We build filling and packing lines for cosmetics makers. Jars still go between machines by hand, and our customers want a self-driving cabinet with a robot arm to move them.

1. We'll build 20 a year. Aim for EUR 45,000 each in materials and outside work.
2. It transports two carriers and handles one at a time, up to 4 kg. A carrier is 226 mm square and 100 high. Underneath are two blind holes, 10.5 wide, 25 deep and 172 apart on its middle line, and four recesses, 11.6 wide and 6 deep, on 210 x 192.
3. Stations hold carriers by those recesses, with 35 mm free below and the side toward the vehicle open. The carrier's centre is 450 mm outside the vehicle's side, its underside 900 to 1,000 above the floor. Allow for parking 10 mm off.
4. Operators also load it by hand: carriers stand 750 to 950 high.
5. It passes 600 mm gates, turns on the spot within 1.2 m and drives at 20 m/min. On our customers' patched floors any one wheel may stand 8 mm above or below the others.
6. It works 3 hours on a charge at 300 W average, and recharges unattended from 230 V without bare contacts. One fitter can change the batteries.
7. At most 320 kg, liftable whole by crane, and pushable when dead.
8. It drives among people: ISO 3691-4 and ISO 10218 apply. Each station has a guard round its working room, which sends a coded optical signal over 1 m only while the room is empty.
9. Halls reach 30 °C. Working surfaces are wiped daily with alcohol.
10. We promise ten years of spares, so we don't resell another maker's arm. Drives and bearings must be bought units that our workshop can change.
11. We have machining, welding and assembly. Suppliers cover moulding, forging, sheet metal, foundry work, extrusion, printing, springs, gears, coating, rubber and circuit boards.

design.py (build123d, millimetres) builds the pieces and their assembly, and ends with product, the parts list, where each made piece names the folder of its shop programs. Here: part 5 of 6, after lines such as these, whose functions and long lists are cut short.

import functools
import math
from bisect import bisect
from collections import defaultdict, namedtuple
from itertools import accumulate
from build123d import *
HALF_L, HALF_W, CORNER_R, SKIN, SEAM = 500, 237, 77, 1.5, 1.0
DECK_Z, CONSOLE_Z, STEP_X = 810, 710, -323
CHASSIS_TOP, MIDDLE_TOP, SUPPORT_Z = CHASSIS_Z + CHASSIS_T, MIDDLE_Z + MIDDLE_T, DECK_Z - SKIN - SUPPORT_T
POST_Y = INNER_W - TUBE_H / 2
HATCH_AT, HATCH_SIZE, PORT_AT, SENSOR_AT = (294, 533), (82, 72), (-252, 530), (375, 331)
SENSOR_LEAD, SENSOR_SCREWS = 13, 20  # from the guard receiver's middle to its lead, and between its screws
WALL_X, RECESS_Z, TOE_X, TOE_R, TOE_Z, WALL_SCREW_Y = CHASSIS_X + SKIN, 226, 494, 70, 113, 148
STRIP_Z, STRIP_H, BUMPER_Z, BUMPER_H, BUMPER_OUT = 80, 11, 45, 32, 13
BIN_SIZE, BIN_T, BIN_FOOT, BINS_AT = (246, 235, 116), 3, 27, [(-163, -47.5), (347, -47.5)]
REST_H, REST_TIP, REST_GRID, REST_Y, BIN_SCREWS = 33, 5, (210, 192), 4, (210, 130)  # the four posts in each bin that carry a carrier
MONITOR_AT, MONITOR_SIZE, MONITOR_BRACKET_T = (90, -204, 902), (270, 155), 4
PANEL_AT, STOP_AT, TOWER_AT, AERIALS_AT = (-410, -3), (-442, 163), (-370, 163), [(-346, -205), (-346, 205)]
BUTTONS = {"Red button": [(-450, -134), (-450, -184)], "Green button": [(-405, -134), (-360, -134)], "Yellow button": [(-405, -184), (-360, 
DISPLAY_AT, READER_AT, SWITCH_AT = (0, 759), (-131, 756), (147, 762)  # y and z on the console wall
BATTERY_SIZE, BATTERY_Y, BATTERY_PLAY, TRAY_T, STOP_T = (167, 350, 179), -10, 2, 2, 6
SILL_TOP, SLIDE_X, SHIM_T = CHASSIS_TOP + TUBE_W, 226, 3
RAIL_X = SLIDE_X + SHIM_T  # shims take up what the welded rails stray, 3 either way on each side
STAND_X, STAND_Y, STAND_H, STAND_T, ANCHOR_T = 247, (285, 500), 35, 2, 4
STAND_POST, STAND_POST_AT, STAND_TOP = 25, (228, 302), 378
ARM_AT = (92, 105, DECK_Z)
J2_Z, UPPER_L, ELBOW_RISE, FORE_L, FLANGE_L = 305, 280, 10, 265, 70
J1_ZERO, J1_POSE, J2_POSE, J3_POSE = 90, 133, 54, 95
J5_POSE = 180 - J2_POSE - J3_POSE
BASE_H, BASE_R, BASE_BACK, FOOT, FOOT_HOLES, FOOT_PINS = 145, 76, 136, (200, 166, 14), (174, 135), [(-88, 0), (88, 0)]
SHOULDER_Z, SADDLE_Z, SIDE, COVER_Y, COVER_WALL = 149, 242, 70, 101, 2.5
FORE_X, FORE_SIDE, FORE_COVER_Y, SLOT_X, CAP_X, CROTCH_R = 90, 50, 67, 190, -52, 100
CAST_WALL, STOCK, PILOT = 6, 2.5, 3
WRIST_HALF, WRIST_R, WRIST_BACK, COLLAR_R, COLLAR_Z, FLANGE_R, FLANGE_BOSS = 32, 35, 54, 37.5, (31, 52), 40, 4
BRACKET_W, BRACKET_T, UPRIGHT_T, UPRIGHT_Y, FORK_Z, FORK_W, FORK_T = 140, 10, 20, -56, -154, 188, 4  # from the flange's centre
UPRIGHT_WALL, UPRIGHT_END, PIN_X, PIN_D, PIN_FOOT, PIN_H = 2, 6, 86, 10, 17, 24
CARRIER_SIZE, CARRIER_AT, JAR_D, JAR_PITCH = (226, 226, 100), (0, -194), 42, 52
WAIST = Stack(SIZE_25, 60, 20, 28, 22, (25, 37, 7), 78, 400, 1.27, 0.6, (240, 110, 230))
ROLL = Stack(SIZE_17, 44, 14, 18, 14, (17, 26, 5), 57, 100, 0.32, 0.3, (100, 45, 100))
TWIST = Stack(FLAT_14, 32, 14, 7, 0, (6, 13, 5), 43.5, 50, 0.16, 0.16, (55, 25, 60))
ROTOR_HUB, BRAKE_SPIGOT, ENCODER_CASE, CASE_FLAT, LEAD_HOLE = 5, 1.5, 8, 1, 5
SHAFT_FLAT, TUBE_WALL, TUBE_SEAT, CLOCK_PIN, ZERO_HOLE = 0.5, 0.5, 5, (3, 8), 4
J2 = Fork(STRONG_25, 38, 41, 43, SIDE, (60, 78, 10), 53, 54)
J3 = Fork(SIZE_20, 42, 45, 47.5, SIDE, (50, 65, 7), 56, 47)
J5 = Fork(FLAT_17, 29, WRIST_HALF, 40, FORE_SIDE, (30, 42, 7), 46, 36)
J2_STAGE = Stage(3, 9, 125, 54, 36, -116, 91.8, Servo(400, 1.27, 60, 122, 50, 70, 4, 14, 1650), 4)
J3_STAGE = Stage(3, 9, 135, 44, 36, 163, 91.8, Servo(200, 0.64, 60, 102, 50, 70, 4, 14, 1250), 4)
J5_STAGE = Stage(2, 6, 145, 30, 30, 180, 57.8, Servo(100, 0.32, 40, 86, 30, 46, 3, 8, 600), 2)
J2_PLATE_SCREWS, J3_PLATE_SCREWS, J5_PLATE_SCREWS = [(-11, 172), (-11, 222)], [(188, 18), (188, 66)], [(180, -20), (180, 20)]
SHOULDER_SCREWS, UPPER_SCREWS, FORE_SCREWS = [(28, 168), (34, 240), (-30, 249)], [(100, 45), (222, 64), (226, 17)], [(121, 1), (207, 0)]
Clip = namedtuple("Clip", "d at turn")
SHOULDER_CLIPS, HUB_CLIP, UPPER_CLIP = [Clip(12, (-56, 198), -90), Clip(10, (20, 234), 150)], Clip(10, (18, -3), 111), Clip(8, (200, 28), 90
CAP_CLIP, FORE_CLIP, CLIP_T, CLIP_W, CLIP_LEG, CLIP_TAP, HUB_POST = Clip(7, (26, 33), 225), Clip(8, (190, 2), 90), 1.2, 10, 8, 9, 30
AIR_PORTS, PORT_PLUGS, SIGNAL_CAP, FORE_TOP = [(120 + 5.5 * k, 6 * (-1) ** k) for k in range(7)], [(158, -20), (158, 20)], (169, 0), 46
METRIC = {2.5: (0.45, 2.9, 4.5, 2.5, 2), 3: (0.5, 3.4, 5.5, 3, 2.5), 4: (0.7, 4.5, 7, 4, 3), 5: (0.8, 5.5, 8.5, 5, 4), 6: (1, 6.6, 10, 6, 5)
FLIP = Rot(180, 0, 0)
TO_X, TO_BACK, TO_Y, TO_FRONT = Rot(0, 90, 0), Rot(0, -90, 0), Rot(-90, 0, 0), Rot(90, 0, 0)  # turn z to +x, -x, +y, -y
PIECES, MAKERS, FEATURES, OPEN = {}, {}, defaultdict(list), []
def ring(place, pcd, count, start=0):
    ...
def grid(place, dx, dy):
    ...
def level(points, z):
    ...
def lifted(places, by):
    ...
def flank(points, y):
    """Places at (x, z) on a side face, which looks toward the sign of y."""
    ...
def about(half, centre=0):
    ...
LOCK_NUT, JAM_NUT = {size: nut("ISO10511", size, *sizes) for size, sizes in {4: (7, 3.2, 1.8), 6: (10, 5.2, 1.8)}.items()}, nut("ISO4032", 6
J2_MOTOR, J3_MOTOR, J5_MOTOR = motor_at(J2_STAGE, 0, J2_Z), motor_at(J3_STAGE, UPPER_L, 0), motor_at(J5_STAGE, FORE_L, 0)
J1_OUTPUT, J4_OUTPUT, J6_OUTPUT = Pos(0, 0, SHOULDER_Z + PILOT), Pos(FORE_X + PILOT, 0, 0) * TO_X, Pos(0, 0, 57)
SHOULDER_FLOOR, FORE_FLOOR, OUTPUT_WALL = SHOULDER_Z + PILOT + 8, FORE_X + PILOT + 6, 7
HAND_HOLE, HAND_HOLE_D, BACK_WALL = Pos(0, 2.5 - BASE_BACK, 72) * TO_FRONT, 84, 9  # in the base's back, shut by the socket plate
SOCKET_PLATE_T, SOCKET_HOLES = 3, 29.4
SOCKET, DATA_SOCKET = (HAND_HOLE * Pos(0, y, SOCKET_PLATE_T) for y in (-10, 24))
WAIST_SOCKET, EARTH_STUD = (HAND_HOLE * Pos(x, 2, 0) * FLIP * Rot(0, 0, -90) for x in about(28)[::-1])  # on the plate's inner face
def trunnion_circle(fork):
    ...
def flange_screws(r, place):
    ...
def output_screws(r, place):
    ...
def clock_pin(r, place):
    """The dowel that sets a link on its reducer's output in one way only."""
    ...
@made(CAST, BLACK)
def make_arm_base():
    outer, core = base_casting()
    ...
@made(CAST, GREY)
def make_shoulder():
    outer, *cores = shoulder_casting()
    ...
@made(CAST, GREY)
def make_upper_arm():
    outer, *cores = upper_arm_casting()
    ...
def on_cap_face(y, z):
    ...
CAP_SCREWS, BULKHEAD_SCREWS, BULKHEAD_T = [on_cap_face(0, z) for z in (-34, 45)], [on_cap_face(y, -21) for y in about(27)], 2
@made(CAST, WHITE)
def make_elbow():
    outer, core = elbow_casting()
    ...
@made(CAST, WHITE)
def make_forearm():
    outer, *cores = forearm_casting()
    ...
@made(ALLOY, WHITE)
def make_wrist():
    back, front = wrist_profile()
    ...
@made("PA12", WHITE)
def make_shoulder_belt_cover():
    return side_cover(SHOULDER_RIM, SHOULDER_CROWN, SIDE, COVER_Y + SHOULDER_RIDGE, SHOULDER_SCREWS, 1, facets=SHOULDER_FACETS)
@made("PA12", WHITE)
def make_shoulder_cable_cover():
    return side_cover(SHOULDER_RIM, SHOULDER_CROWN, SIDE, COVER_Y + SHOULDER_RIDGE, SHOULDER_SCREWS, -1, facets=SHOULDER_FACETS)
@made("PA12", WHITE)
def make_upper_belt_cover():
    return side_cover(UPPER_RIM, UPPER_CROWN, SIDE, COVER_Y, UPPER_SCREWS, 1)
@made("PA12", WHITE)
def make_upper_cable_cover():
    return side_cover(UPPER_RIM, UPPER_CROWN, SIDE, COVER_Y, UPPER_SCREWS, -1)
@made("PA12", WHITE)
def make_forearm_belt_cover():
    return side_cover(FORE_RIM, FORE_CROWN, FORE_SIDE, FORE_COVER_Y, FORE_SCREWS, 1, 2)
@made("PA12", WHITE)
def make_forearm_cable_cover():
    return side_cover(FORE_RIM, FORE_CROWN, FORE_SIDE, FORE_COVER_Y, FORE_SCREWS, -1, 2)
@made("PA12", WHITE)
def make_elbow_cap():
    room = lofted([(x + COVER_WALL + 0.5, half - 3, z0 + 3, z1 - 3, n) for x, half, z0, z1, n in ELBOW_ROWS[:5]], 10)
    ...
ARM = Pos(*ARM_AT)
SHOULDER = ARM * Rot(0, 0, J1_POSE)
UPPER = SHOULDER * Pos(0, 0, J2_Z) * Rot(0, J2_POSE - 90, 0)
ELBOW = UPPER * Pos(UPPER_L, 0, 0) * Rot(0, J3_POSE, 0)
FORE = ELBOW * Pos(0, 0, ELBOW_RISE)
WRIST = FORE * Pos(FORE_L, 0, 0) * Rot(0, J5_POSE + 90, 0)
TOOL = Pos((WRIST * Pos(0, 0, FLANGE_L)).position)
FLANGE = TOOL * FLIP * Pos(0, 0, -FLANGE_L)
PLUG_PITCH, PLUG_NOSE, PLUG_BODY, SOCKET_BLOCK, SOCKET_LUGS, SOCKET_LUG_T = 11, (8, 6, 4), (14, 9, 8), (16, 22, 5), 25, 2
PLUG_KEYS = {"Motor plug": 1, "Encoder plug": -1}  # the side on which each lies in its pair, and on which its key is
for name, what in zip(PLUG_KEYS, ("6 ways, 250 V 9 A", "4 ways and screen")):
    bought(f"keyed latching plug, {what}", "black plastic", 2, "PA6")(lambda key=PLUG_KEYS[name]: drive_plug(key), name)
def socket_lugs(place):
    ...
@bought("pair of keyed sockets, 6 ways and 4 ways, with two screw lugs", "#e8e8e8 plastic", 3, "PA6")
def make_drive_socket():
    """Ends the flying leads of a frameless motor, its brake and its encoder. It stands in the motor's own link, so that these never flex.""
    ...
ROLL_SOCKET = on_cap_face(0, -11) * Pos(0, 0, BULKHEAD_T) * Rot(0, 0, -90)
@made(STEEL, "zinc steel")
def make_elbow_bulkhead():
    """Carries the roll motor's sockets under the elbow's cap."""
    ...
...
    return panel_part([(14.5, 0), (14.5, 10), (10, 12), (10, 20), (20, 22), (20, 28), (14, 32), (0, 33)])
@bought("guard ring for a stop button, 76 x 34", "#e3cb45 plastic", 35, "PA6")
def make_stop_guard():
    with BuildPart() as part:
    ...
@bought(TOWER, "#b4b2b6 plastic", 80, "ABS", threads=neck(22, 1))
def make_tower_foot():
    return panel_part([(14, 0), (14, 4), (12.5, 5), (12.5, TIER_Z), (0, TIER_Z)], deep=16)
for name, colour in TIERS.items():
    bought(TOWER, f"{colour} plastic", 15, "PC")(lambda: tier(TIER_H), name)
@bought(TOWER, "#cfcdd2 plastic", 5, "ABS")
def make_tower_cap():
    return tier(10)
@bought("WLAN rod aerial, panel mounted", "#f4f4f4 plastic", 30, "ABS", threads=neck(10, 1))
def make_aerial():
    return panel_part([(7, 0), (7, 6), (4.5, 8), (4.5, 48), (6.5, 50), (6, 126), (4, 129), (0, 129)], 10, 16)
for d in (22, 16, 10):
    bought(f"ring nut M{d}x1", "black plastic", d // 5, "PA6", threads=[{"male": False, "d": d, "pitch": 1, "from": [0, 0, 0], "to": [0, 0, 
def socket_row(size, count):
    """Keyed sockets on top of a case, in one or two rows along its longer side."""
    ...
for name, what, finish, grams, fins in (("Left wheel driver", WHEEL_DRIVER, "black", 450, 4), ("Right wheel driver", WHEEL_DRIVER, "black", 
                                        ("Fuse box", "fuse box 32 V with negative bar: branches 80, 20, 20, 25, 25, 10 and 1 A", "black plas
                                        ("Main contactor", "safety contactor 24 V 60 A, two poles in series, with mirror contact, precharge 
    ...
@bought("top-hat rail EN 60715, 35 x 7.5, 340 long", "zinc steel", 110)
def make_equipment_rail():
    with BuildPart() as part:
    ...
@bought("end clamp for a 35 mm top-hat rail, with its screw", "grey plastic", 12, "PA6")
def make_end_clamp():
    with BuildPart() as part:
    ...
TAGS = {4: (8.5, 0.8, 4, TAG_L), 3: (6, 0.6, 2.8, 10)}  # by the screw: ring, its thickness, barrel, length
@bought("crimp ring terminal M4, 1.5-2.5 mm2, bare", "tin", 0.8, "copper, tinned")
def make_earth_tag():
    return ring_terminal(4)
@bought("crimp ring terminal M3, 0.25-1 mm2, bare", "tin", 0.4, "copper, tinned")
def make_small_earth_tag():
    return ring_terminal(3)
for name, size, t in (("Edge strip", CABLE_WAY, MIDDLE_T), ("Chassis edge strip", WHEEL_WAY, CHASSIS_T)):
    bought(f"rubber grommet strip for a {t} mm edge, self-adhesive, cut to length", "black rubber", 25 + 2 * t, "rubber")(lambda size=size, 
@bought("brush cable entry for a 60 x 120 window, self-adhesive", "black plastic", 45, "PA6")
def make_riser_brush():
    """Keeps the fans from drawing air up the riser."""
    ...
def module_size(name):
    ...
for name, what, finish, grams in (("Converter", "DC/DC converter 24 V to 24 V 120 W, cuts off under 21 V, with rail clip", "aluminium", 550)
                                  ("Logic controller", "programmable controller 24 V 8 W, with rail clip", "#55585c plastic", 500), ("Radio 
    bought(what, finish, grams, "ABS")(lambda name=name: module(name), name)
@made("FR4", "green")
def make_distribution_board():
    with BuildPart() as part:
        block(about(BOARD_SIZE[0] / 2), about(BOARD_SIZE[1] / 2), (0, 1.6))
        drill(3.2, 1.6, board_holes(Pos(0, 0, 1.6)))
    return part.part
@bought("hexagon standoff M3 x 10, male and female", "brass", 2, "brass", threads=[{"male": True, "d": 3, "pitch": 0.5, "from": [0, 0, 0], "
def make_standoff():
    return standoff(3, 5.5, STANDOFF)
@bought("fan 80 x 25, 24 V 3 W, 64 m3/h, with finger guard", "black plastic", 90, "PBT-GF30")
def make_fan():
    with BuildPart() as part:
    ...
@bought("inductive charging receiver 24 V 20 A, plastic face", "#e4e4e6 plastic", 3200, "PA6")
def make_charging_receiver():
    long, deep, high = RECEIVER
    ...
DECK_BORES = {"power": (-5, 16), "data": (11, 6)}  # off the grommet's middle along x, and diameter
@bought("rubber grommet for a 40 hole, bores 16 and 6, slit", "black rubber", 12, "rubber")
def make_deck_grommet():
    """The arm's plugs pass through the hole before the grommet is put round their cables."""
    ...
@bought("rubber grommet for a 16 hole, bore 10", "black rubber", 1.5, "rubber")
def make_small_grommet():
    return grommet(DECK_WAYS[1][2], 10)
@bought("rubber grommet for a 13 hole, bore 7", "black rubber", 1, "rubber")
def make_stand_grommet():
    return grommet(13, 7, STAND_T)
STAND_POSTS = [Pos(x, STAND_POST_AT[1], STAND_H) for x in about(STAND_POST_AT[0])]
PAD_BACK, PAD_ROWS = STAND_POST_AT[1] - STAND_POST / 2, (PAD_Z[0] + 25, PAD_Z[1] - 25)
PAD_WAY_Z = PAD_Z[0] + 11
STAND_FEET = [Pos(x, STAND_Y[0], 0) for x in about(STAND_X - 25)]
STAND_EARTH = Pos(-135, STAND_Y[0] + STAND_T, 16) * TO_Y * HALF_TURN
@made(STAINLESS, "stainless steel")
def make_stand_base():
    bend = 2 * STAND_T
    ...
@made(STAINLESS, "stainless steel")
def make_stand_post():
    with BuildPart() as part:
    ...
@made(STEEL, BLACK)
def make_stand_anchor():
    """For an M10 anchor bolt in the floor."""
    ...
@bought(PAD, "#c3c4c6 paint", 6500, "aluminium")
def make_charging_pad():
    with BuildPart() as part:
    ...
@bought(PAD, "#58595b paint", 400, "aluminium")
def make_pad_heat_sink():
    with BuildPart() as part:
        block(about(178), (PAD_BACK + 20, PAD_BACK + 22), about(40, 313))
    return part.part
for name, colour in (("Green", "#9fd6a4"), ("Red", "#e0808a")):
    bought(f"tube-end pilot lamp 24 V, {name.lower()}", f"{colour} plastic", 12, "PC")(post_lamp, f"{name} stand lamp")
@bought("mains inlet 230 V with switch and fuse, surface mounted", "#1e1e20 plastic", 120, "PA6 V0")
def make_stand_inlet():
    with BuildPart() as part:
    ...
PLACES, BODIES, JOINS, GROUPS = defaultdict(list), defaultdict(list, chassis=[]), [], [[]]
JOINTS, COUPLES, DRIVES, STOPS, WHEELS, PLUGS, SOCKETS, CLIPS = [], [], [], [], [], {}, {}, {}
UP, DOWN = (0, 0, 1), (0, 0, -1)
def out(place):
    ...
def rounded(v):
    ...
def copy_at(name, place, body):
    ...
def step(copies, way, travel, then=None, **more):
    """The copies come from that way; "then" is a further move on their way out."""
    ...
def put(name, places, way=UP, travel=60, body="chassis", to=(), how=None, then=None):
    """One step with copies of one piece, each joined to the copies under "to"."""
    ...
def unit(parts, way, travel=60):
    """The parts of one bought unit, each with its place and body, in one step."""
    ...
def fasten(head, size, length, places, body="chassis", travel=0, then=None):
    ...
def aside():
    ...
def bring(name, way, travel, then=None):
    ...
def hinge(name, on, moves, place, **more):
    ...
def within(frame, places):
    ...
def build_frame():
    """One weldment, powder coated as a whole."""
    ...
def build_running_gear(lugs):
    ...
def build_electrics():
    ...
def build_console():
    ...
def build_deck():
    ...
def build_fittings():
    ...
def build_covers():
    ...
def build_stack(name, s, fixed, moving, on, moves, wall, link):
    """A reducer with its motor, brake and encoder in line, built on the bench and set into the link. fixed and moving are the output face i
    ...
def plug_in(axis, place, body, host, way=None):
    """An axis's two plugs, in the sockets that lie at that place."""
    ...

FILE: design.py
def fit_socket(axis, face, body, length=5):
    """The same for a frameless motor, whose sockets are screwed on a face."""
    SOCKETS[axis] = face
    host = put("Drive socket", face, out(face), 20, body)
    fasten("Cap", 3, length, socket_lugs(face * Pos(0, 0, SOCKET_LUG_T)), body)
    plug_in(axis, face * Pos(0, 0, SOCKET_BLOCK[2]), body, host)


def fit_clip(name, clip, face, body, travel=30, length=10):
    """Keeps the middle of the clip's eye for the harness, which runs along that place's y."""
    place = face * Rot(0, 0, clip.turn)
    put(f"P-clip {clip.d}", place, out(place), travel, body)
    put("Washer", lifted([place], 2 * CLIP_T), out(place), travel, body)
    fasten("Cap", 4, length, lifted([place], 2 * CLIP_T + WASHER_T), body, travel)
    CLIPS[name] = body, place * Pos(clip.d / 2 + CLIP_LEG, 0, CLIP_T + clip.d / 2)


def build_fork(name, fork, stage, frame, at, motor_xz, plate_screws, link, link_frame, on, moves, wall):
    """A link between two ears: reducer, belt and motor at +y, bearing and hollow trunnion at -y."""
    r, m, low = fork.reducer, stage.servo, name.lower()
    gear_in, spin, side = f"{low} reducer input", f"{low} motor rotor", out(frame * TO_Y)
    r1, r2, slant, run = belt_run(stage)
    turn1, turn2 = (Rot(0, 0, 90 - math.degrees(slant - more) - stage.way) for more in (math.pi / stage.driven, (run - stage.pitch / 2) / r2))

    def axis(y, xz=at):
        return frame * flank([xz], y)[0]
    hub = link_frame * flank([(0, 0)], fork.output)[0]
    aside()
    host = put(link[0], link_frame, None, body=moves)
    put(dowel(*CLOCK_PIN), clock_pin(r, hub * FLIP) * Pos(0, 0, -CLOCK_PIN[1] / 2), side, 10, moves, host, "glue")
    bring(link[0].lower(), link[1], link[2])
    gear = unit([(f"{name} reducer housing", axis(fork.output) * FLIP, on), (f"{name} reducer output", hub * FLIP, moves), (f"{name} reducer input", axis(fork.output) * turn1 * FLIP, gear_in)], side)
    fasten("Cap", r.screw, {9: 16, 8: 14, 5: 12}[r.flange], flange_screws(r, axis(fork.output + r.seat)), on)
    fasten("Cap", r.out_screw, wall + r.out_screw + 1, output_screws(r, hub * Pos(0, 0, -wall) * FLIP), moves)
    aside()
    pin = put(f"{name} trunnion", axis(-fork.seat), None, body=on)
    rings = unit([(f"{name} bearing inner ring", axis(-fork.half) * FLIP, on), (f"{name} bearing outer ring", axis(-fork.half) * FLIP, moves)], side, 20)
    put(f"{name} liner", axis(-fork.seat - 4), -side, 30, on, pin, "snap")
    bring(f"{low} trunnion", -side, 50)
    fasten("Cap", 3, 10, ring(axis(-fork.seat - 4), trunnion_circle(fork), 6), on)
    JOINS.append([rings[0], pin, "glue"])
    aside()
    face = axis(fork.side, motor_xz)
    motor = unit([(f"{name} motor", face, on), (f"{name} motor shaft", face * turn2, spin)], None)
    put(f"{name} motor plate", face, side, 40, on)
    fasten("Cap", m.screw, 2 * m.screw + 2, ring(face * Pos(0, 0, stage.plate), m.pcd, 4, 45), on)
    driver = put(f"{name} motor pulley", axis(stage.y, motor_xz) * turn2, side, 30, spin, *(() if r.bore else (motor[1], "glue")))
    if r.bore:
        fasten("Set", 4, 6, [axis(stage.y - stage.width / 2 - 4.6, motor_xz) * turn2 * Pos(12, 0, 0) * TO_X], spin)
    bring(f"{low} motor", side, m.length + 20)
    fasten("Cap", m.screw, 10 if m.screw > 3 else 6, within(frame, flank(plate_screws, fork.side + stage.plate)), on)
    driven = put(f"{name} reducer pulley", axis(stage.y) * turn1, side, 20, gear_in, *(() if r.bore else (gear[2], "glue")))
    if r.bore:
        fasten("Button", 3, 6, ring(axis(fork.output + r.end + 2.2) * turn1, r.in_pcd, 6), gear_in)
    belt = step([copy_at(f"{name} belt", axis(stage.y) * Rot(0, 0, -stage.way), on)], None, 0, in_place="wound")  # an endless belt, slipped over the pulley without flanges while the motor plate is slack
    plug_in(low, face * motor_tail(stage), on, motor[0], rounded(side * -60))
    hinge(gear_in, on, gear_in, axis(stage.y))
    hinge(spin, on, spin, axis(stage.y, motor_xz))
    COUPLES.append({"follows": gear_in, "drive": low, "ratio": -r.ratio, "between": [gear[2], gear[1]], "unit": True})
    COUPLES.append({"follows": spin, "drive": gear_in, "between": [driver, driven], "belt": belt[0]})
    return motor


def build_arm():
    def axis(name, on, moves, place, limits, pose, motor, rated, peak, speed):
        hinge(name, on, moves, place, range=[limit - pose for limit in limits])
        DRIVES.append({"joint": name, "by": motor, "rated": rated, "peak": peak, "speed": speed, "brake": True})

    def covers(name, frame, screws, side, body):
        for kind, y in (("belt", side), ("cable", -side)):
            put(f"{name} {kind} cover", frame, out(frame * flank([(0, 0)], y)[0]), 40, body)
            fasten("Cap", 3, 10, within(frame, lifted(flank(screws, y), 5)), body)
    put("Arm base", ARM)
    fasten("Cap", 8, 30, grid(ARM * Pos(0, 0, FOOT[2]), *FOOT_HOLES))
    motor = build_stack("Waist", WAIST, ARM * J1_OUTPUT, SHOULDER * J1_OUTPUT, "chassis", "shoulder", (SHOULDER, SHOULDER_FLOOR - SHOULDER_Z - PILOT, 14), "Shoulder")
    axis("waist", "chassis", "shoulder", ARM * J1_OUTPUT, (-170, 170), J1_POSE - J1_ZERO, motor, 67, 157, 225)
    put("Saddle plug", SHOULDER, UP, 150, "shoulder", "Shoulder-1", "glue")
    motor = build_fork("Shoulder", J2, J2_STAGE, SHOULDER, (0, J2_Z), J2_MOTOR, J2_PLATE_SCREWS, ("Upper arm", out(UPPER * TO_X), 130), UPPER, "shoulder", "upper arm", OUTPUT_WALL)
    # Stretched out, 4 kg on the fork ask 73 N m. The reducer is rated 87 and the motor gives 133 through the belt.
    axis("shoulder", "shoulder", "upper arm", UPPER * TO_Y, (-70, 130), J2_POSE, motor, 87, 157, 200)  # further back, the upper arm's curve meets the shoulder's bulge
    motor = build_fork("Elbow", J3, J3_STAGE, UPPER, (UPPER_L, 0), J3_MOTOR, J3_PLATE_SCREWS, ("Elbow", out(UPPER * TO_X), 130), ELBOW, "upper arm", "elbow", OUTPUT_WALL)
    axis("elbow", "upper arm", "elbow", ELBOW * TO_Y, (-100, 153), J3_POSE, motor, 40, 82, 270)
    motor = build_stack("Forearm", ROLL, FORE * J4_OUTPUT, FORE * J4_OUTPUT, "elbow", "forearm", (FORE, FORE_FLOOR - FORE_X - PILOT, 10), "Forearm")
    axis("forearm", "elbow", "forearm", FORE * J4_OUTPUT, (-160, 160), 0, motor, 16, 43, 324)
    put("Throat plug", FORE, out(FORE * TO_X), 140, "forearm", "Forearm-1", "glue")
    motor = build_fork("Wrist", J5, J5_STAGE, FORE, (FORE_L, 0), J5_MOTOR, J5_PLATE_SCREWS, ("Wrist", out(WRIST), 130), WRIST, "forearm", "wrist", 4)
    axis("wrist", "forearm", "wrist", WRIST * TO_Y, (-120, 120), J5_POSE, motor, 16, 37, 324)
    motor = build_stack("Twist", TWIST, WRIST * J6_OUTPUT, FLANGE * J6_OUTPUT, "wrist", "flange", (FLANGE, FLANGE_L - FLANGE_BOSS - 3.2 - J6_OUTPUT.position.Z, 10), "Tool flange")
    axis("twist", "wrist", "flange", WRIST * J6_OUTPUT, (-360, 360), 0, motor, 9, 23, 324)
    fit_clip("base", Clip(12, None, 0), ARM * J1_OUTPUT * case_pad(WAIST, CLIP_TURN), "chassis", 120, 8)
    for name, clip in zip(("shoulder in", "shoulder out"), SHOULDER_CLIPS):
        fit_clip(name, clip, SHOULDER * flank([clip.at], -SIDE)[0], "shoulder")
    post = UPPER * flank([HUB_CLIP.at], J2.output - OUTPUT_WALL)[0] * FLIP
    put("Hub standoff", post, out(post), 110, "upper arm")
    fit_clip("upper in", HUB_CLIP, post * Pos(0, 0, HUB_POST), "upper arm", 80, 8)
    fit_clip("upper out", UPPER_CLIP, UPPER * flank([UPPER_CLIP.at], -SIDE)[0], "upper arm")
    fit_clip("elbow in", Clip(8, None, 30), FORE * J4_OUTPUT * case_pad(ROLL, CLIP_TURN), "elbow", 60, 8)
    fit_clip("elbow out", CAP_CLIP, ELBOW * on_cap_face(*CAP_CLIP.at), "elbow")
    fit_clip("forearm", FORE_CLIP, FORE * flank([FORE_CLIP.at], -FORE_SIDE)[0], "forearm")
    put("Elbow bulkhead", ELBOW, out(ELBOW * TO_BACK), 20, "elbow")
    fasten("Button", 3, 6, within(ELBOW, lifted(BULKHEAD_SCREWS, BULKHEAD_T)), "elbow")
    fit_socket("forearm", ELBOW * ROLL_SOCKET, "elbow")
    aside()
    put("Socket plate", ARM * HAND_HOLE, None)
    stud = ARM * EARTH_STUD
    fasten("Button", 4, 10, [stud * Pos(0, 0, -SOCKET_PLATE_T) * FLIP])
    put("Earth tag", stud, out(stud), 20)
    put(LOCK_NUT[4], stud * Pos(0, 0, TAGS[4][1]), out(stud), 20)
    put("Arm socket", ARM * SOCKET, (0, -1, 0), 30)
    fasten("Cap", 3, 6, grid(ARM * SOCKET * Pos(0, 0, 3), SOCKET_HOLES, SOCKET_HOLES))
    put("Data socket", ARM * DATA_SOCKET, (0, -1, 0), 30)
    put("Ring nut M16", ARM * DATA_SOCKET * Pos(0, 0, -SOCKET_PLATE_T - 4), (0, 1, 0), 20)
    fit_socket("waist", ARM * WAIST_SOCKET, "chassis")
    bring("socket plate", (0, -1, 0), 30)
    fasten("Cap", 3, 10, ring(ARM * HAND_HOLE * Pos(0, 0, SOCKET_PLATE_T), HAND_HOLE_D + 9, 4, 45))
    put("Arm plug", ARM * SOCKET, (0, -1, 0), 15)
    put("Data plug", ARM * DATA_SOCKET, (0, -1, 0), 15)
    fasten("Set", 5, 5, within(FORE, level(AIR_PORTS, FORE_TOP - 0.5) + level(PORT_PLUGS, FORE_TOP - 1.5)), "forearm")
    put("Signal cap", FORE * Pos(*SIGNAL_CAP, FORE_TOP - 0.6), out(FORE), 20, "forearm", "Forearm-1", "press")
    covers("Shoulder", SHOULDER, SHOULDER_SCREWS, SIDE, "shoulder")
    covers("Upper", UPPER, UPPER_SCREWS, SIDE, "upper arm")
    covers("Forearm", FORE, FORE_SCREWS, FORE_SIDE, "forearm")
    for kind, y in (("belt", FORE_COVER_Y), ("cable", -FORE_COVER_Y)):
        place = FORE * flank(FORE_SCREWS[1:], y)[0]
        put("Screw cap", place, out(place), 10, "forearm", f"Forearm {kind} cover-1", "press")
    put("Elbow cap", ELBOW, out(ELBOW * TO_BACK), 40, "elbow")
    fasten("Cap", 3, 10, within(ELBOW, lifted(CAP_SCREWS, 6)), "elbow")


def build_tool():
    aside()
    tube = put("Tool upright", TOOL * Pos(0, UPRIGHT_MID, FORK_Z + UPRIGHT_END), None, body="flange")
    for end in (Pos(0, UPRIGHT_MID, UPRIGHT_TOP - UPRIGHT_END), Pos(0, UPRIGHT_MID, FORK_Z + UPRIGHT_END) * FLIP):
        put("Upright end", TOOL * end, out(end), 20, "flange", tube, "weld")
    head = put("Tool head", TOOL, body="flange")
    put(dowel(5, 14), ring(TOOL * Pos(0, 0, UPRIGHT_TOP), TOOL_PCD, 1), UP, 20, "flange", head, "glue")
    fasten("Sunk", 4, 16, within(TOOL, level(UPRIGHT_SCREWS, PILOT)), "flange")
    put("Fork plate", TOOL, DOWN, 20, "flange")
    fasten("Sunk", 4, 10, [TOOL * place * FLIP for place in level(UPRIGHT_SCREWS, FORK_Z - FORK_T)], "flange")
    put("Fork pin", within(TOOL, level(CARRIER_PINS, FORK_Z)), UP, 20, "flange")
    fasten("Sunk", 3, 8, [TOOL * place * FLIP for place in level(CARRIER_PINS, FORK_Z - FORK_T)], "flange")
    bring("tool", DOWN, 8, (0, 330, 0))
    fasten("Cap", 5, 16, ring(TOOL * Pos(0, 0, UPRIGHT_TOP) * FLIP, TOOL_PCD, 4, 45), "flange")
    carrier = put("Carrier", TOOL, UP, 105, "carrier", then=(-420, 0, 0))
    put("Jar", within(TOOL, level(JARS, FORK_Z + CARRIER_SIZE[2] - 60)), UP, 65, "carrier", carrier, "rests")
    # The carrier lies on the fork's two pins and lifts straight off; once it is set down, the fork also draws out from under it
    JOINTS.append({"name": "carrier", "type": "slide", "on": "flange", "moves": "carrier", "at": rounded((TOOL * Pos(*CARRIER_AT, FORK_Z)).position), "axis": UP, "range": [0, PIN_H + 6], "lifts_off": True, "comes_out": True})


def build_stand():
    """It stands on the floor by itself, and stays behind when the vehicle drives off."""
    first = len(BODIES["chassis"])
    aside()
    base = put("Stand base", Pos(), None)
    posts = put("Stand post", STAND_POSTS, to=base, how="weld")
    put("Stand grommet", STAND_POSTS[0] * Pos(0, 0, -STAND_T) * FLIP, DOWN, 50, to=base, how="snap")
    put("Stand anchor", STAND_FEET, (0, -1, 0))
    fasten("Button", 4, 6, [foot * Pos(x, STAND_T, 16) * TO_Y for foot in STAND_FEET for x in (-10, 10)])
    fasten("Button", 4, 10, [STAND_EARTH * Pos(0, 0, -STAND_T) * FLIP])
    put("Earth tag", STAND_EARTH, (0, 1, 0), 20)
    put(LOCK_NUT[4], STAND_EARTH * Pos(0, 0, 0.8), (0, 1, 0), 20)
    put("Stand inlet", Pos(60 - STAND_X, STAND_Y[1], 16), (0, 1, 0))
    fasten("Button", 4, 8, [Pos(x - STAND_X, STAND_Y[1] - STAND_T, 16) * TO_FRONT for x in (25, 95)])
    unit([("Charging pad", Pos(), "chassis"), ("Pad heat sink", Pos(), "chassis")], (0, -1, 0))
    fasten("Button", 5, 35, flank([(x, z) for x in about(STAND_POST_AT[0]) for z in PAD_ROWS], PAD_BACK + STAND_POST))
    for name, post, place in zip(("Red stand lamp", "Green stand lamp"), posts, STAND_POSTS):
        put(name, place * Pos(0, 0, STAND_TOP - STAND_H), to=post, how="glue")
    bring("charging stand", (0, 1, 0), 100)
    BODIES["chassis"], BODIES["stand"] = BODIES["chassis"][:first], BODIES["chassis"][first:]
    JOINTS.append({"name": "stand", "type": "slide", "on": "chassis", "moves": "stand", "at": [0, STAND_Y[0], 0], "axis": [-1, 0, 0], "range": [0, 800], "loose": True})


def reach(x, y, z, turn=0, tilt=0):
    """The axes' values that bring the level flange to a point, with the tool turned from its pose; tilt rolls the forearm."""
    radius, rise, fore = math.hypot(x - ARM_AT[0], y - ARM_AT[1]), z + FLANGE_L - DECK_Z - J2_Z, math.hypot(FORE_L, ELBOW_RISE)
    bend = math.acos((radius ** 2 + rise ** 2 - UPPER_L ** 2 - fore ** 2) / (2 * UPPER_L * fore))
    waist = math.degrees(math.atan2(y - ARM_AT[1], x - ARM_AT[0])) - J1_POSE
    shoulder = math.degrees(math.atan2(radius, rise) - math.atan2(fore * math.sin(bend), UPPER_L + fore * math.cos(bend))) - J2_POSE
    elbow = math.degrees(bend + math.atan2(ELBOW_RISE, FORE_L)) - J3_POSE
    return {name: round(value, 2) for name, value in dict(waist=waist, shoulder=shoulder, elbow=elbow, forearm=tilt, wrist=-shoulder - elbow, twist=waist - turn).items()}


def shift():
    (front, y), (rear, _), seated, drop = *BINS_AT, DECK_Z + BIN_T + REST_H - FORK_Z, PIN_H + 3
    y, low, high, station = y - CARRIER_AT[1] + REST_Y, seated + 22, seated + BIN_SIZE[2] + 24, (ARM_AT[0], 540)

    def go(seconds, *pose, lift=0):
        return {"move": dict(reach(*pose), carrier=lift), "seconds": seconds}
    return [go(0.2, front, y + 226, low), go(0.2, front, y + 150, low), go(0.2, front, y + 75, low), go(0.25, front, y, low), go(0.2, front, y, seated), go(0.3, front, y, seated - drop, lift=drop),
            go(0.3, front, y, seated), go(0.1, front, y, low), go(0.2, front, y, (low + high) / 2), go(0.25, front, y, high),
            go(1.2, *station, high, -180), go(0.5, station[0], station[1] + 20, low + 25, -180, 20), go(0.4, *station, high, -180),
            go(1.2, rear, y, high, -360), go(0.2, rear, y, (low + high) / 2, -360), go(0.2, rear, y, low, -360), go(0.15, rear, y, seated, -360), go(0.2, rear, y, seated - drop, -360, lift=drop),
            {"move": {"roll": 600, "stand": 600}, "seconds": 1.5}]

def copies(name):
    return [MAKERS[name]().moved(place) for place in PLACES[name]]


def with_threads(name):
    """A piece's entry; a bought unit lists its tapped holes."""
    taps = [{"male": False, "d": f.d, "pitch": METRIC[f.d][0], "from": rounded(f.place.position), "to": rounded((f.place * Pos(0, 0, -f.depth)).position)} for f in FEATURES[name] if f.kind == "tap"]
    return dict(PIECES[name], threads=PIECES[name].get("threads", []) + taps) if taps and "bought" in PIECES[name] else PIECES[name]


build_running_gear(build_frame())
build_electrics()
build_console()
build_deck()
build_covers()
build_arm()
build_fittings()
build_tool()
build_stand()


# ======== Cables
CABLES, POWER, SIGNAL, MOTOR, EARTH = [], "#b8322a rubber", "#8d9096 rubber", "#e07b1a rubber", "#8fb02a rubber"
CABLE_BEND, BOWDEN_BEND = 3.3, 10  # the radius of a bend in diameters, for an electric cable and for a Bowden cable's steel conduit


def cable(d, finish, corners, bend=CABLE_BEND):
    """A cable along corners (body, point), each rounded to so many diameters."""
    ways = [(b - a).normalized() for (_, a), (_, b) in zip(corners, corners[1:])]
    through = [(*corners[0], ways[0])]
    for (body, at), before, after in zip(corners[1:], ways, ways[1:]):
        back = bend * d * math.tan(math.radians(before.get_angle(after)) / 2)
        through += [(body, at - before * back, before), (body, at + after * back, after)] if back > 0.3 else [(body, at, after)]
    CABLES.append({"d": d, "finish": finish, "through": [[body, rounded(at), rounded(way)] for body, at, way in through + [(*corners[-1], ways[-1])]]})


def lead(d, finish, start, end, *moves, on="chassis", body=None, bend=CABLE_BEND):
    """From terminal to terminal, whose z points along the cable. Each move sets some of x, y and z; the last run comes straight in."""
    points = [start.position]
    for move in moves:
        points.append(Vector(*(move.get(axis, value) for axis, value in zip("xyz", points[-1]))))
    last = end.position + out(end) * (points[-1] - end.position).dot(out(end))
    points += [last] * ((last - points[-1]).length > 0.5) + [end.position]
    cable(d, finish, [(body if body and k >= len(points) - 2 else on, at) for k, at in enumerate(points)], bend)


def socket(name, k):
    if name in MODULES:
        return Pos(*RAIL_AT) * Pos(0, MODULES[name][0], 0) * Pos(socket_row(module_size(name), MODULES[name][2])[k])
    return Pos(*UNITS[name][:3]) * Pos(socket_row(UNITS[name].size, UNITS[name].sockets)[k])


def plug(name):
    return Pos(*BOARD_AT, MIDDLE_TOP + STANDOFF + 1.6) * Pos(*BOARD_PLUGS[name], 0)


def pole(battery, y, turn):
    return BATTERIES[battery] * Pos(0, y, BATTERY_SIZE[2] + 3) * turn * Pos(0, 0, BOOT)


def earth(tag, size=4):
    return tag * Pos(TAGS[size][3], 0, TAGS[size][2] / 2) * TO_X


def wire_power():
    """Single cores: 25 mm2 (11 across) from the batteries and to the inverter, 10 mm2 (8) to the contactor. With their own return: 2 x 4 mm2 (10) from the chargers, 2 x 2.5 (8.5) to the wheel drivers."""
    fuse, contactor, shunt, inverter, controller = (functools.partial(socket, name) for name in ("Fuse box", "Main contactor", "Battery monitor", "Inverter", "Arm controller"))
    for k, (way, finish, turn) in enumerate(((-1, POWER, TO_BACK), (1, "black rubber", TO_X))):
        lead(11, POWER, pole(k, POLE_Y, Rot(0, -90 * way, 0)), PACK_FUSE * Pos(0, 0, 7) * turn * Pos(0, 0, 30), on="drawer")
        contact = Pos(sum(DRAWER_PLUG_X) / 2, DRAWER_PLUG_Y[0], sum(DRAWER_PLUG_Z) / 2 + 12 * way) * TO_FRONT
        lead(11, finish, pole(k, -POLE_Y, TO_Y), contact, dict(y=-105), dict(x=contact.position.X, y=-50 + 40 * k), dict(y=20 + 50 * k), on="drawer")
        lead(11, finish, Pos(-RAIL_X + 8, DRAWER_PLUG_Y[1] + 12 + 20 * k, DRAWER_PLUG_Z[1]), (fuse(11), shunt(2))[k], dict(z=372 + 14 * k))
        lead(11, finish, fuse(6 + k), inverter(k), dict(z=574))
        lead(8, POWER, fuse(2 + 2 * k), contactor(1 + k), dict(z=290))
    lead(11, "black rubber", shunt(3), fuse(5), dict(z=305))
    lead(4, POWER, shunt(0), fuse(1), dict(z=275))
    lead(10, POWER, Pos(-150, POST_Y - 6, SILL_TOP + RECEIVER[2]), fuse(10), dict(z=410), dict(x=-215, y=185), dict(x=-290, y=100))
    lead(10, POWER, Pos(PORT_AT[0], 24 - HALF_W, PORT_AT[1]) * TO_Y, fuse(8), dict(y=-178), dict(x=-340))
    lead(8, MOTOR, inverter(2), controller(2), dict(z=572))
    for name, tag in EARTHS.items():
        lead(4, EARTH, socket(name, UNITS[name].sockets - 1), earth(tag), dict(z=565), dict(y=tag.position.Y), dict(x=tag.position.X + TAG_L + 16))
    for k, (d, finish, end, (x, _)) in enumerate(zip((16, 6), (MOTOR, SIGNAL), (ARM * SOCKET * Pos(0, 0, 50), ARM * DATA_SOCKET * Pos(0, 0, 44)), DECK_BORES.values())):
        lead(d, finish, controller(k), end, dict(z=590), dict(x=DECK_WAYS[0][0] + x, y=DECK_WAYS[0][1], z=690), dict(z=end.position.Z), dict(x=ARM_AT[0], y=-128))
    switch = [on_wall(SWITCH_AT[0] + y, SWITCH_AT[1] - 14) * FLIP for y in about(2.8)]
    lead(5, POWER, fuse(0), switch[0], dict(z=560), dict(x=-345, y=100, z=640), dict(x=-290, y=switch[0].position.Y))
    lead(5, POWER, socket("Converter", 0), switch[1], dict(z=switch[1].position.Z), dict(x=-262, y=-100), dict(y=switch[1].position.Y))
    lead(5, POWER, plug("supply"), socket("Converter", 1), dict(z=540), dict(x=-45, y=28), dict(z=738))
    for k, (name, user) in enumerate((("computer", ("Computer", 6)), ("safety", ("Safety controller", 4)), ("logic", ("Logic controller", 6)), ("radio", ("Radio switch", 5)))):
        lead(4, POWER, plug(name), socket(*user), dict(z=610 - 8 * k - 10), dict(x=24 - 10 * k, y=26), dict(z=730 + 5 * k))
    lead(4, POWER, plug("inverter"), inverter(3), dict(z=548))
    lead(4, POWER, plug("fan"), FANS[0] * Pos(-40, 0, 12) * TO_BACK, dict(z=556), dict(x=60, y=-FAN_Y), dict(x=400.5))
    lead(4, POWER, FANS[0] * Pos(30, 40, 12) * TO_Y, FANS[1] * Pos(30, -40, 12) * TO_FRONT)
    for k, (side, way) in enumerate((("left", -1), ("right", 1))):
        driver, motor, y = functools.partial(socket, f"{side.capitalize()} wheel driver"), TO_Y if way < 0 else TO_FRONT, BRIDGE_Y + 5 * way
        lead(8.5, POWER, fuse((3, 9)[k]), driver(2), dict(z=245 + 12 * k), dict(y=y - 15), dict(z=CHASSIS_TOP + 8), dict(x=-200, y=y), dict(x=326), dict(z=255 + 25 * k))
        lead(9, MOTOR, driver(0), Pos(105, way * (ARM_FACE - 76), AXLE_Z) * motor, dict(z=252), dict(y=way * 106), dict(z=188), dict(x=200, y=way * 22), dict(z=AXLE_Z), body=f"{side} swing arm")
        lead(5, SIGNAL, driver(1), Pos(149, way * (ARM_FACE - 73), AXLE_Z) * motor, dict(z=240), dict(y=way * 92), dict(z=202), dict(x=270), dict(x=208, y=way * 44), dict(z=AXLE_Z), body=f"{side} swing arm")
        lug = Pos(0, 0, AXLE_Z) * (FLIP if way < 0 else Pos()) * RELEASE_LUG
        across, down = [dict(x=268, y=-130)] * k, [dict(x=200, y=lug.position.Y), dict(x=234, z=AXLE_Z)]
        lead(5, "black plastic", BRAKE_KNOBS[k] * Pos(0, 0, -24) * FLIP, lug, dict(z=200 + 12 * k), *across, *down, body=f"{side} swing arm", bend=BOWDEN_BEND)  # Bowden cable


def wire_signals():
    safety, logic, radio, computer, left, right = (functools.partial(socket, name) for name in ("Safety controller", "Logic controller", "Radio switch", "Computer", "Left wheel driver", "Right wheel driver"))

    def console(d, at, deep, to, k):
        lead(d, SIGNAL, Pos(*at, CONSOLE_Z - deep) * FLIP, to, dict(z=652 - 4 * (k % 6)), dict(x=-255 - 5 * (k % 6), y=0.8 * at[1] + 4 * (k % 3)), dict(z=730 + 4 * (k % 6)))

    def rear(k):
        """Up through the riser behind the arm controller, and forward under the deck."""
        return dict(z=330), dict(x=RISER_AT[0], y=12 * k - 42, z=410), dict(z=734 + 3 * k)

    def front(k):
        """Up through the console."""
        return dict(z=300), dict(x=-410, y=8 * k - 70, z=400), dict(z=628 + 2 * k), dict(x=-306), dict(z=734 + 4 * k)
    users = (logic(0), logic(1), logic(2), safety(10), logic(3), socket("Arm controller", 5))  # the second green button is the reset, the second yellow one the brake release
    for k, (at, user) in enumerate(zip((at for spots in BUTTONS.values() for at in spots), users)):
        console(4, at, 40, user, k)
    console(4, STOP_AT, 38, safety(5), 1)
    console(4, TOWER_AT, 16, logic(7), 2)
    console(5, PANEL_AT, 30, radio(2), 3)
    for k, at in enumerate(AERIALS_AT):
        console(3, at, 16, radio(k), 4 + k)
    for k, (y, z) in enumerate((DISPLAY_AT, READER_AT)):
        lead(4, SIGNAL, on_wall(y, z - 14) * FLIP, computer(k), dict(x=-280))
    lead(5, SIGNAL, Pos(DECK_WAYS[1][0], MONITOR_AT[1] + 16, MONITOR_AT[2] - 40) * TO_Y, computer(5), dict(y=DECK_WAYS[1][1]), dict(z=745))
    lead(5, SIGNAL, computer(2), radio(4), dict(z=772))
    lead(5, SIGNAL, computer(3), logic(13), dict(z=779))
    lead(5, SIGNAL, computer(4), safety(2), dict(z=786))
    lead(5, SIGNAL, socket("Arm controller", 4), radio(3), dict(z=756))
    lead(5, SIGNAL, socket("Arm controller", 3), safety(6), dict(z=748))
    lead(6, SIGNAL, left(4), computer(7), *rear(0))  # CANopen, with the drivers' logic supply
    lead(6, SIGNAL, left(5), right(5), dict(z=245))
    for k, driver in enumerate((left, right)):
        lead(5, SIGNAL, driver(3), safety(7 + k), *rear(1 + 5 * k))
    lead(4, SIGNAL, Pos(SENSOR_AT[0] - SENSOR_LEAD, HALF_W, SENSOR_AT[1]) * TO_FRONT, safety(11), dict(y=90), *rear(7)[1:])
    lead(5, SIGNAL, socket("Main contactor", 0), safety(3), *front(4))
    lead(4, SIGNAL, socket("Battery monitor", 1), logic(4), *front(5))
    lead(5, SIGNAL, FLOOR_READER * Pos(-25, 0, 25) * TO_BACK, computer(8), dict(x=-WHEEL_WAY_X), dict(z=190), dict(x=-270), *front(6))

    def from_end(d, side, start, to, k, *moves):
        """Up behind the recess wall."""
        mirrored = ({axis: value * (1 if side is SIDES[0] or axis == "z" else -1) for axis, value in move.items()} for move in moves)
        lead(d, SIGNAL, side * start * TO_BACK, to, *mirrored, *(rear(3 + k) if side is SIDES[0] else front(k)))
    for n, side in enumerate(SIDES):
        from_end(5, side, Pos(SCANNER_X, 0, SCANNER_WAY_Z), safety(n), 0, dict(x=403))
        for k, (y, z) in enumerate(TOE_WAYS[:2]):
            from_end(4, side, Pos(TOE_X, y, z), logic(8 + 2 * n + k), 1 + k, dict(x=475), dict(x=445, y=y / 5), dict(x=406), dict(x=410, y=y, z=140))
    from_end(4, SIDES[1], Pos(TOE_X, *TOE_WAYS[2]), safety(9), 3, dict(x=398), dict(x=410, y=-20, z=140))
    for a, b in FOUR:
        lead(4, SIGNAL, *(Pos(a * x, b * HALF_W, BUMPER_Z) * (TO_FRONT if b > 0 else TO_Y) for x in JUMPER_X), dict(y=b * (HALF_W - 21)))
    hatch, keep = (place * Pos(0, 0, 5) * TO_BACK for place in HATCH_CORD)
    lead(1.5, "white plastic", hatch, keep * FLIP, dict(x=HATCH_AT[0] - 12), dict(y=-200), dict(z=keep.position.Z))  # the hatch's cord


def on(body, frame, *points):
    return [(body, (frame * Pos(*point)).position) for point in points]


def clipped(name, *runs):
    """Corners on the line through a P-clip's eye."""
    return on(*CLIPS[name], *((0, run, 0) for run in runs))


def slack(body, place, start, turn, radii, hook, rise=0, climb=1, tail=1.1):
    """A loop round the place's z, which climbs by rise over its first corners, and then curls in to where it dives along that axis."""
    way, steps = math.copysign(1, turn), abs(turn) // 30
    loop = [place * Rot(0, 0, start + way * 30 * k) * Pos(radii[0] + (radii[1] - radii[0]) * k / steps, 0, rise * min(k / climb, 1)) for k in range(steps + 1)]
    centre = loop[-1] * Pos(-hook, 0, 0)
    curl = [centre * Rot(0, 0, way * a) * Pos(hook, 0, 0) for a in (30, 60, 90, 120)] + [centre * Rot(0, 0, way * 135) * Pos(0.97 * hook, way * tail * hook, 0)]
    return [(body, corner.position) for corner in loop + curl]


def lanes(corners, **cables):
    """The same corners for each cable of a bundle; it lies off the middle by a radius and an angle."""
    ways, found = [(b - a).normalized() for (_, a), (_, b) in zip(corners, corners[1:])], defaultdict(list)
    for name, (radius, angle) in cables.items():
        offset = (ways[0].cross(ways[1]).normalized() * radius).rotate(Axis((0, 0, 0), ways[0]), angle)
        for (body, at), before, after in zip(corners, ways[:1] + ways, ways + ways[-1:]):
            mitre = before + after
            found[name].append((body, at + offset - before * (offset.dot(mitre) / before.dot(mitre))))
            offset -= mitre * (2 * offset.dot(mitre) / mitre.dot(mitre))
    return found


def wire_arm():
    """The harness has no jackets: each cable is loose fine-stranded PTFE cores in a braided sleeve, greased, for 360 degrees of twist a metre.
    Each axis has one for its motor, brake and earth: 4 x 0.5 + 2 x 0.25 mm2 (4.5 across) to the first three, 4 x 0.25 + 2 x 0.14 (3.5) to the others. One screened
    four-wire bus (3) runs from encoder to encoder. At each joint a slack loop lies between two clips, and every plug lies outside that length."""
    bodies, (motor, bus) = dict(waist="chassis", shoulder="shoulder", elbow="upper arm", forearm="elbow", wrist="forearm", twist="wrist"), PLUG_KEYS

    def end(axis, name, run, way=1):
        """Into a plug's end, after a straight run."""
        return on(bodies[axis], PLUGS[axis][name], *((way * (PLUG_BODY[0] / 2 + x), 0, PLUG_BODY[2] / 2) for x in (run, 0)))

    def top(axis, name, run, x=0):
        return on(bodies[axis], PLUGS[axis][name], *((x, 0, PLUG_BODY[2] + z) for z in (run, 0)))

    def trunnion_loop(body, frame, at, y, *loop, **more):
        return slack(body, frame * flank([at], y)[0], *loop, **more)
    inlet, data = (ARM * place * Pos(0, 0, -deep) for place, deep in ((SOCKET, 14), (DATA_SOCKET, 12)))
    # Waist: round the motor in the base, and up the tube.
    waist = lanes(on("chassis", inlet, (-5, 0, 0), (-5, 0, -20)) + on("chassis", ARM, (-46, -84, 50)) + clipped("base", -46) + slack("chassis", ARM * Pos(0, 0, 39.5), -75, 270, (40, 53), 22, -30.5, 9)[:-1]
                  + on("chassis", ARM, (0, 0, 9), (0, 0, 60)) + on("shoulder", SHOULDER, (0, 0, 150), (0, 0, 184)) + clipped("shoulder in", 48, -24) + on("shoulder", SHOULDER, (-80, -77, 224)),
                  bus=(0, 0), shoulder=(3.9, 0), elbow=(3.9, 77), forearm=(3.4, 150), wrist=(3.4, 218), twist=(3.4, 287))
    # Shoulder, elbow and wrist: a spiral under the cable cover, and in through the trunnion.
    shoulder = lanes(clipped("shoulder out", 19) + trunnion_loop("shoulder", SHOULDER, (0, J2_Z), -76.2, -15, 330, (41.2, 31), 19.5) + clipped("upper in", 25, -48)
                     + on("upper arm", UPPER, (101, -5, 40), (101, -46, 40)), elbow=(3, 0), bus=(3, 77), forearm=(3, 145), wrist=(3, 217), twist=(3, 289))
    elbow = lanes(on("upper arm", UPPER, (158, -46, 40)) + clipped("upper out", 42) + trunnion_loop("upper arm", UPPER, (UPPER_L, 0), -75.2, 75, -420, (41.4, 24), 15) + clipped("elbow in", 19, -12)
                  + on("elbow", ELBOW, (-21, -24, 27), (-63, -11, 21)), bus=(2.4, 0), forearm=(2.5, 90), wrist=(2.5, 180), twist=(2.5, 270))
    wrist = lanes(clipped("forearm", -10) + trunnion_loop("forearm", FORE, (FORE_L, 0), -57.2, 75, -330, (29.5, 27.5), 13, tail=1.25) + on("wrist", WRIST, (0, -21, 2)), twist=(1.7, 0), bus=(1.6, 180))
    # Roll axis: round the elbow's cap, and through the tube.
    roll = lanes(clipped("elbow out", -14) + slack("elbow", ELBOW * on_cap_face(0, ELBOW_RISE) * Pos(0, 0, 4.7), 30, -240, (24, 22), 14.5, 16, 3) + on("elbow", ELBOW, (-42, 0, ELBOW_RISE), (-15, 0, ELBOW_RISE))
                 + on("forearm", FORE, (FORE_X, 0, 0), (114, 0, 0), (123, 0, 29)), bus=(1.9, 0), wrist=(2, 120), twist=(2, 240))
    for k, (name, y, z) in enumerate((("wrist", 1.8, -1.8), ("bus", -1.6, -1.6), ("twist", 1.8, 1.8))):  # side by side over the wrist's motor
        roll[name] += on("forearm", FORE, (146 + 3.6 * k, -30, 29), (146 + 3.6 * k, y - 55.2, z + 14))

    def as_far_as_elbow(name):
        return waist[name] + shoulder[name] + elbow[name]

    def as_far_as_forearm(name, x):
        return as_far_as_elbow(name) + on("elbow", ELBOW, (x, -21, -24), (x, 27, -24)) + roll[name]
    cable(4.5, MOTOR, on("chassis", inlet, (6, -5, 0), (6, -5, -17)) + top("waist", motor, 18))
    cable(4.5, MOTOR, waist["shoulder"] + on("shoulder", SHOULDER, (-44, -77, 224)) + top("shoulder", motor, 17))
    cable(4.5, MOTOR, waist["elbow"] + shoulder["elbow"][:-1] + end("elbow", motor, 30))
    cable(3.5, MOTOR, as_far_as_elbow("forearm")[:-1] + on("elbow", ELBOW, (-63, -18, 20)) + end("forearm", motor, 12))
    cable(3.5, MOTOR, as_far_as_forearm("wrist", -60) + on("forearm", FORE, (222, -53.4, 12), (222, -55.7, -14), (160, -55.7, -14)) + top("wrist", motor, 11.7))
    cable(3.5, MOTOR, as_far_as_forearm("twist", -63.6) + wrist["twist"] + end("twist", motor, 11.7))
    for corners in (on("chassis", data, (-4, 0, 0), (-4, 0, -12)) + top("waist", bus, 11, 3),
                    top("waist", bus, 32, -3)[::-1] + waist["bus"][2:] + top("shoulder", bus, 11, -3),
                    top("shoulder", bus, 16, 3)[::-1] + shoulder["bus"][:-1] + end("elbow", bus, 30),
                    top("elbow", bus, 35)[::-1] + elbow["bus"][1:] + end("forearm", bus, 15),
                    end("forearm", bus, 19, -1)[::-1] + roll["bus"] + on("forearm", FORE, (218, -56.8, 12.4), (218, -57, -10), (170, -55, -10)) + top("wrist", bus, 10.5, -3),
                    top("wrist", bus, 12, 3)[::-1] + on("forearm", FORE, (178, -56.8, 15.6)) + wrist["bus"] + end("twist", bus, 11.7)):
        cable(3, SIGNAL, corners)
    cable(2.5, EARTH, on("chassis", inlet, (0, 10, 0), (0, 10, -12)) + on("chassis", earth(ARM * EARTH_STUD), (-22, 0, 9), (0, 0, 9), (0, 0, 0)))


def wire_stack(axis, s, body, frame, level, side, turn_in=(), earth_way=()):
    """The flying leads: three of the stator, two of the brake, the encoder's flat cable, and the case's earth lead. They run along the motor to that level, and into the socket's side.
    The twisted pair of the stator's thermistor shares the lead bush with the phases, and goes into the encoder's reader."""
    (_, floor, brake, end), off = stations(s), s.od / 2 + 5.5

    def socket_end(x, side):
        y = side * (SOCKET_BLOCK[1] / 2 + 5)
        return on(body, SOCKETS[axis], *((x, y, z) for z in turn_in), (x, side * SOCKET_BLOCK[1] / 2, SOCKET_BLOCK[2] / 2))
    for k, (finish, r, z) in enumerate([(MOTOR, s.od / 2 - 2.5, floor + 3)] * 3 + [(POWER, s.od / 2 + 1, brake - 3)] * 2 + [(SIGNAL, s.od / 2, end - 1.5)]):
        y = 1.15 * (1 - k)
        cable(1.1, finish, on(body, frame, (math.sqrt(r ** 2 - y ** 2), y, z), (off, y, z), (off, y, level)) + socket_end(-y, side))
    x, y, z = off + 1.2, 3.5, floor + 3 - math.copysign(1.15, level - floor)
    cable(1.1, SIGNAL, on(body, frame, (s.od / 2 - 2.5, 0, z), (x, 0, z), (x, y, end - 1.5), (math.sqrt(s.od ** 2 / 4 - y ** 2), y, end - 1.5)))
    tag = earth(case_pad(s, EARTH_TURN), 3).position
    cable(1.2, EARTH, on(body, frame, tag, *(earth_way or [(tag.X, 0, level)])) + (socket_end(6.9, side) if turn_in else socket_end(0, -side)))


def wire_stand():
    pads = [Pos(post.position.X, PAD_BACK, PAD_WAY_Z) * TO_Y for post in STAND_POSTS]
    lead(5, "black rubber", Pos(60 - STAND_X, STAND_Y[1], 16) * TO_FRONT, pads[0] * Pos(-2, 0, 0), dict(y=440), dict(x=-STAND_POST_AT[0], y=380, z=11), dict(y=STAND_POST_AT[1]), dict(z=100), dict(x=-STAND_POST_AT[0] - 2, y=STAND_POST_AT[1] + 6, z=180), on="stand")
    lead(3, EARTH, Pos(64.3 - STAND_X, STAND_Y[1], 16) * TO_FRONT, earth(STAND_EARTH), dict(y=earth(STAND_EARTH).position.Y), on="stand")
    for post, pad in zip(STAND_POSTS, pads):
        lead(4, SIGNAL, post * Pos(4.7, 4, STAND_TOP - STAND_H - 12) * FLIP, pad * Pos(4.7, 0, 0), dict(z=PAD_WAY_Z), on="stand")


wire_power()
wire_signals()
wire_arm()
wire_stack("waist", WAIST, "chassis", ARM * J1_OUTPUT, -68, -1, (20, 2.5), [(-32.9, 0, -114), (-42, 0, -114), (-42, 0, -64), (-24, -50, -64)])
wire_stack("forearm", ROLL, "elbow", FORE * J4_OUTPUT, -123, 1, (-8, 2.5))
wire_stack("twist", TWIST, "wrist", WRIST * J6_OUTPUT, stations(TWIST)[3] - ENCODER_CASE - SOCKET_BLOCK[2] / 2, -1)
wire_stand()


if __name__ == "__main__":
    assembly = Compound(children=[
        *copies("Chassis plate"),  # Chassis plate
        *copies("Pivot lug"),  # Pivot lug
        *copies("Corner post"),  # Corner post
        *copies("Door post"),  # Door post
        *copies("Skirt stay"),  # Skirt stay
        *copies("Cable bridge"),  # Cable bridge
        *copies("Sill"),  # Sill
        *copies("Battery rail"),  # Battery rail
        *copies("Socket bracket"),  # Socket bracket
        *copies("Middle plate"),  # Middle plate
        *copies("Front post"),  # Front post
        *copies("Middle post"),  # Middle post
        *copies("Rear post"),  # Rear post
        *copies("Cross tube"),  # Cross tube
        *copies("Frame boss"),  # Frame boss
        *copies("Buffer"),  # Buffer
        *copies("Swing arm"),  # Swing arm
        *copies("Castor shoe"),  # Castor shoe
        *copies("Pivot bush"),  # Pivot bush
        *copies("Castor plate"),  # Castor plate
        *copies("Castor fork"),  # Castor fork
        *copies("Castor wheel"),  # Castor wheel
        *copies("Cap screw M8x12, nylon patch"),  # Cap screw M8x12, nylon patch
        *copies("Wheel gearmotor"),  # Wheel gearmotor
        *copies("Wheel shaft"),  # Wheel shaft
        *copies("Cap screw M6x30, nylon patch"),  # Cap screw M6x30, nylon patch
        *copies("Drive wheel"),  # Drive wheel
        *copies("Drive tyre"),  # Drive tyre
        *copies("Large washer"),  # Large washer
        *copies("Cap screw M6x12, thread lock"),  # Cap screw M6x12, thread lock
        *copies("Pivot pin"),  # Pivot pin
        *copies("Rocker web"),  # Rocker web
        *copies("Rocker plate"),  # Rocker plate
        *copies("Floor reader"),  # Floor reader
        *copies("Cap screw M4x10, nylon patch"),  # Cap screw M4x10, nylon patch
        *copies("Edge strip"),  # Edge strip
        *copies("Chassis edge strip"),  # Chassis edge strip
        *copies("Drawer socket"),  # Drawer socket
        *copies("Button screw M4x10, nylon patch"),  # Button screw M4x10, nylon patch
        *copies("Battery tray"),  # Battery tray
        *copies("Battery stop"),  # Battery stop
        *copies("Slide outer rail"),  # Slide outer rail
        *copies("Slide middle rail"),  # Slide middle rail
        *copies("Slide inner rail"),  # Slide inner rail
        *copies("Button screw M5x6, nylon patch"),  # Button screw M5x6, nylon patch
        *copies("Drawer handle"),  # Drawer handle
        *copies("Button screw M5x10, nylon patch"),  # Button screw M5x10, nylon patch
        *copies("Drawer plug"),  # Drawer plug
        *copies("Button screw M4x8, nylon patch"),  # Button screw M4x8, nylon patch
        *copies("Clamp rod"),  # Clamp rod
        *copies("Nut M6"),  # Nut M6
        *copies("Battery"),  # Battery
        *copies("Pole terminal"),  # Pole terminal
        *copies("Battery clamp"),  # Battery clamp
        *copies("Lock nut M6"),  # Lock nut M6
        *copies("Pack fuse"),  # Pack fuse
        *copies("Button screw M4x6, nylon patch"),  # Button screw M4x6, nylon patch
        *copies("Shim pack"),  # Shim pack
        *copies("Cap screw M5x40, nylon patch"),  # Cap screw M5x40, nylon patch
        *copies("Earth tag"),  # Earth tag
        *copies("Left wheel driver"),  # Left wheel driver
        *copies("Cap screw M4x16, nylon patch"),  # Cap screw M4x16, nylon patch
        *copies("Right wheel driver"),  # Right wheel driver
        *copies("Fuse box"),  # Fuse box
        *copies("Main contactor"),  # Main contactor
        *copies("Battery monitor"),  # Battery monitor
        *copies("Arm controller"),  # Arm controller
        *copies("Cap screw M4x8, nylon patch"),  # Cap screw M4x8, nylon patch
        *copies("Inverter"),  # Inverter
        *copies("Standoff"),  # Standoff
        *copies("Distribution board"),  # Distribution board
        *copies("Cap screw M3x6, nylon patch"),  # Cap screw M3x6, nylon patch
        *copies("Shelf"),  # Shelf
        *copies("Cap screw M8x16, nylon patch"),  # Cap screw M8x16, nylon patch
        *copies("Computer"),  # Computer
        *copies("Riser brush"),  # Riser brush
        *copies("Fan"),  # Fan
        *copies("Cap screw M4x30, nylon patch"),  # Cap screw M4x30, nylon patch
        *copies("Brake knob"),  # Brake knob
        *copies("Ring nut M16"),  # Ring nut M16
        *copies("Equipment rail"),  # Equipment rail
        *copies("End clamp"),  # End clamp
        *copies("Converter"),  # Converter
        *copies("Safety controller"),  # Safety controller
        *copies("Logic controller"),  # Logic controller
        *copies("Radio switch"),  # Radio switch
        *copies("Charging receiver"),  # Charging receiver
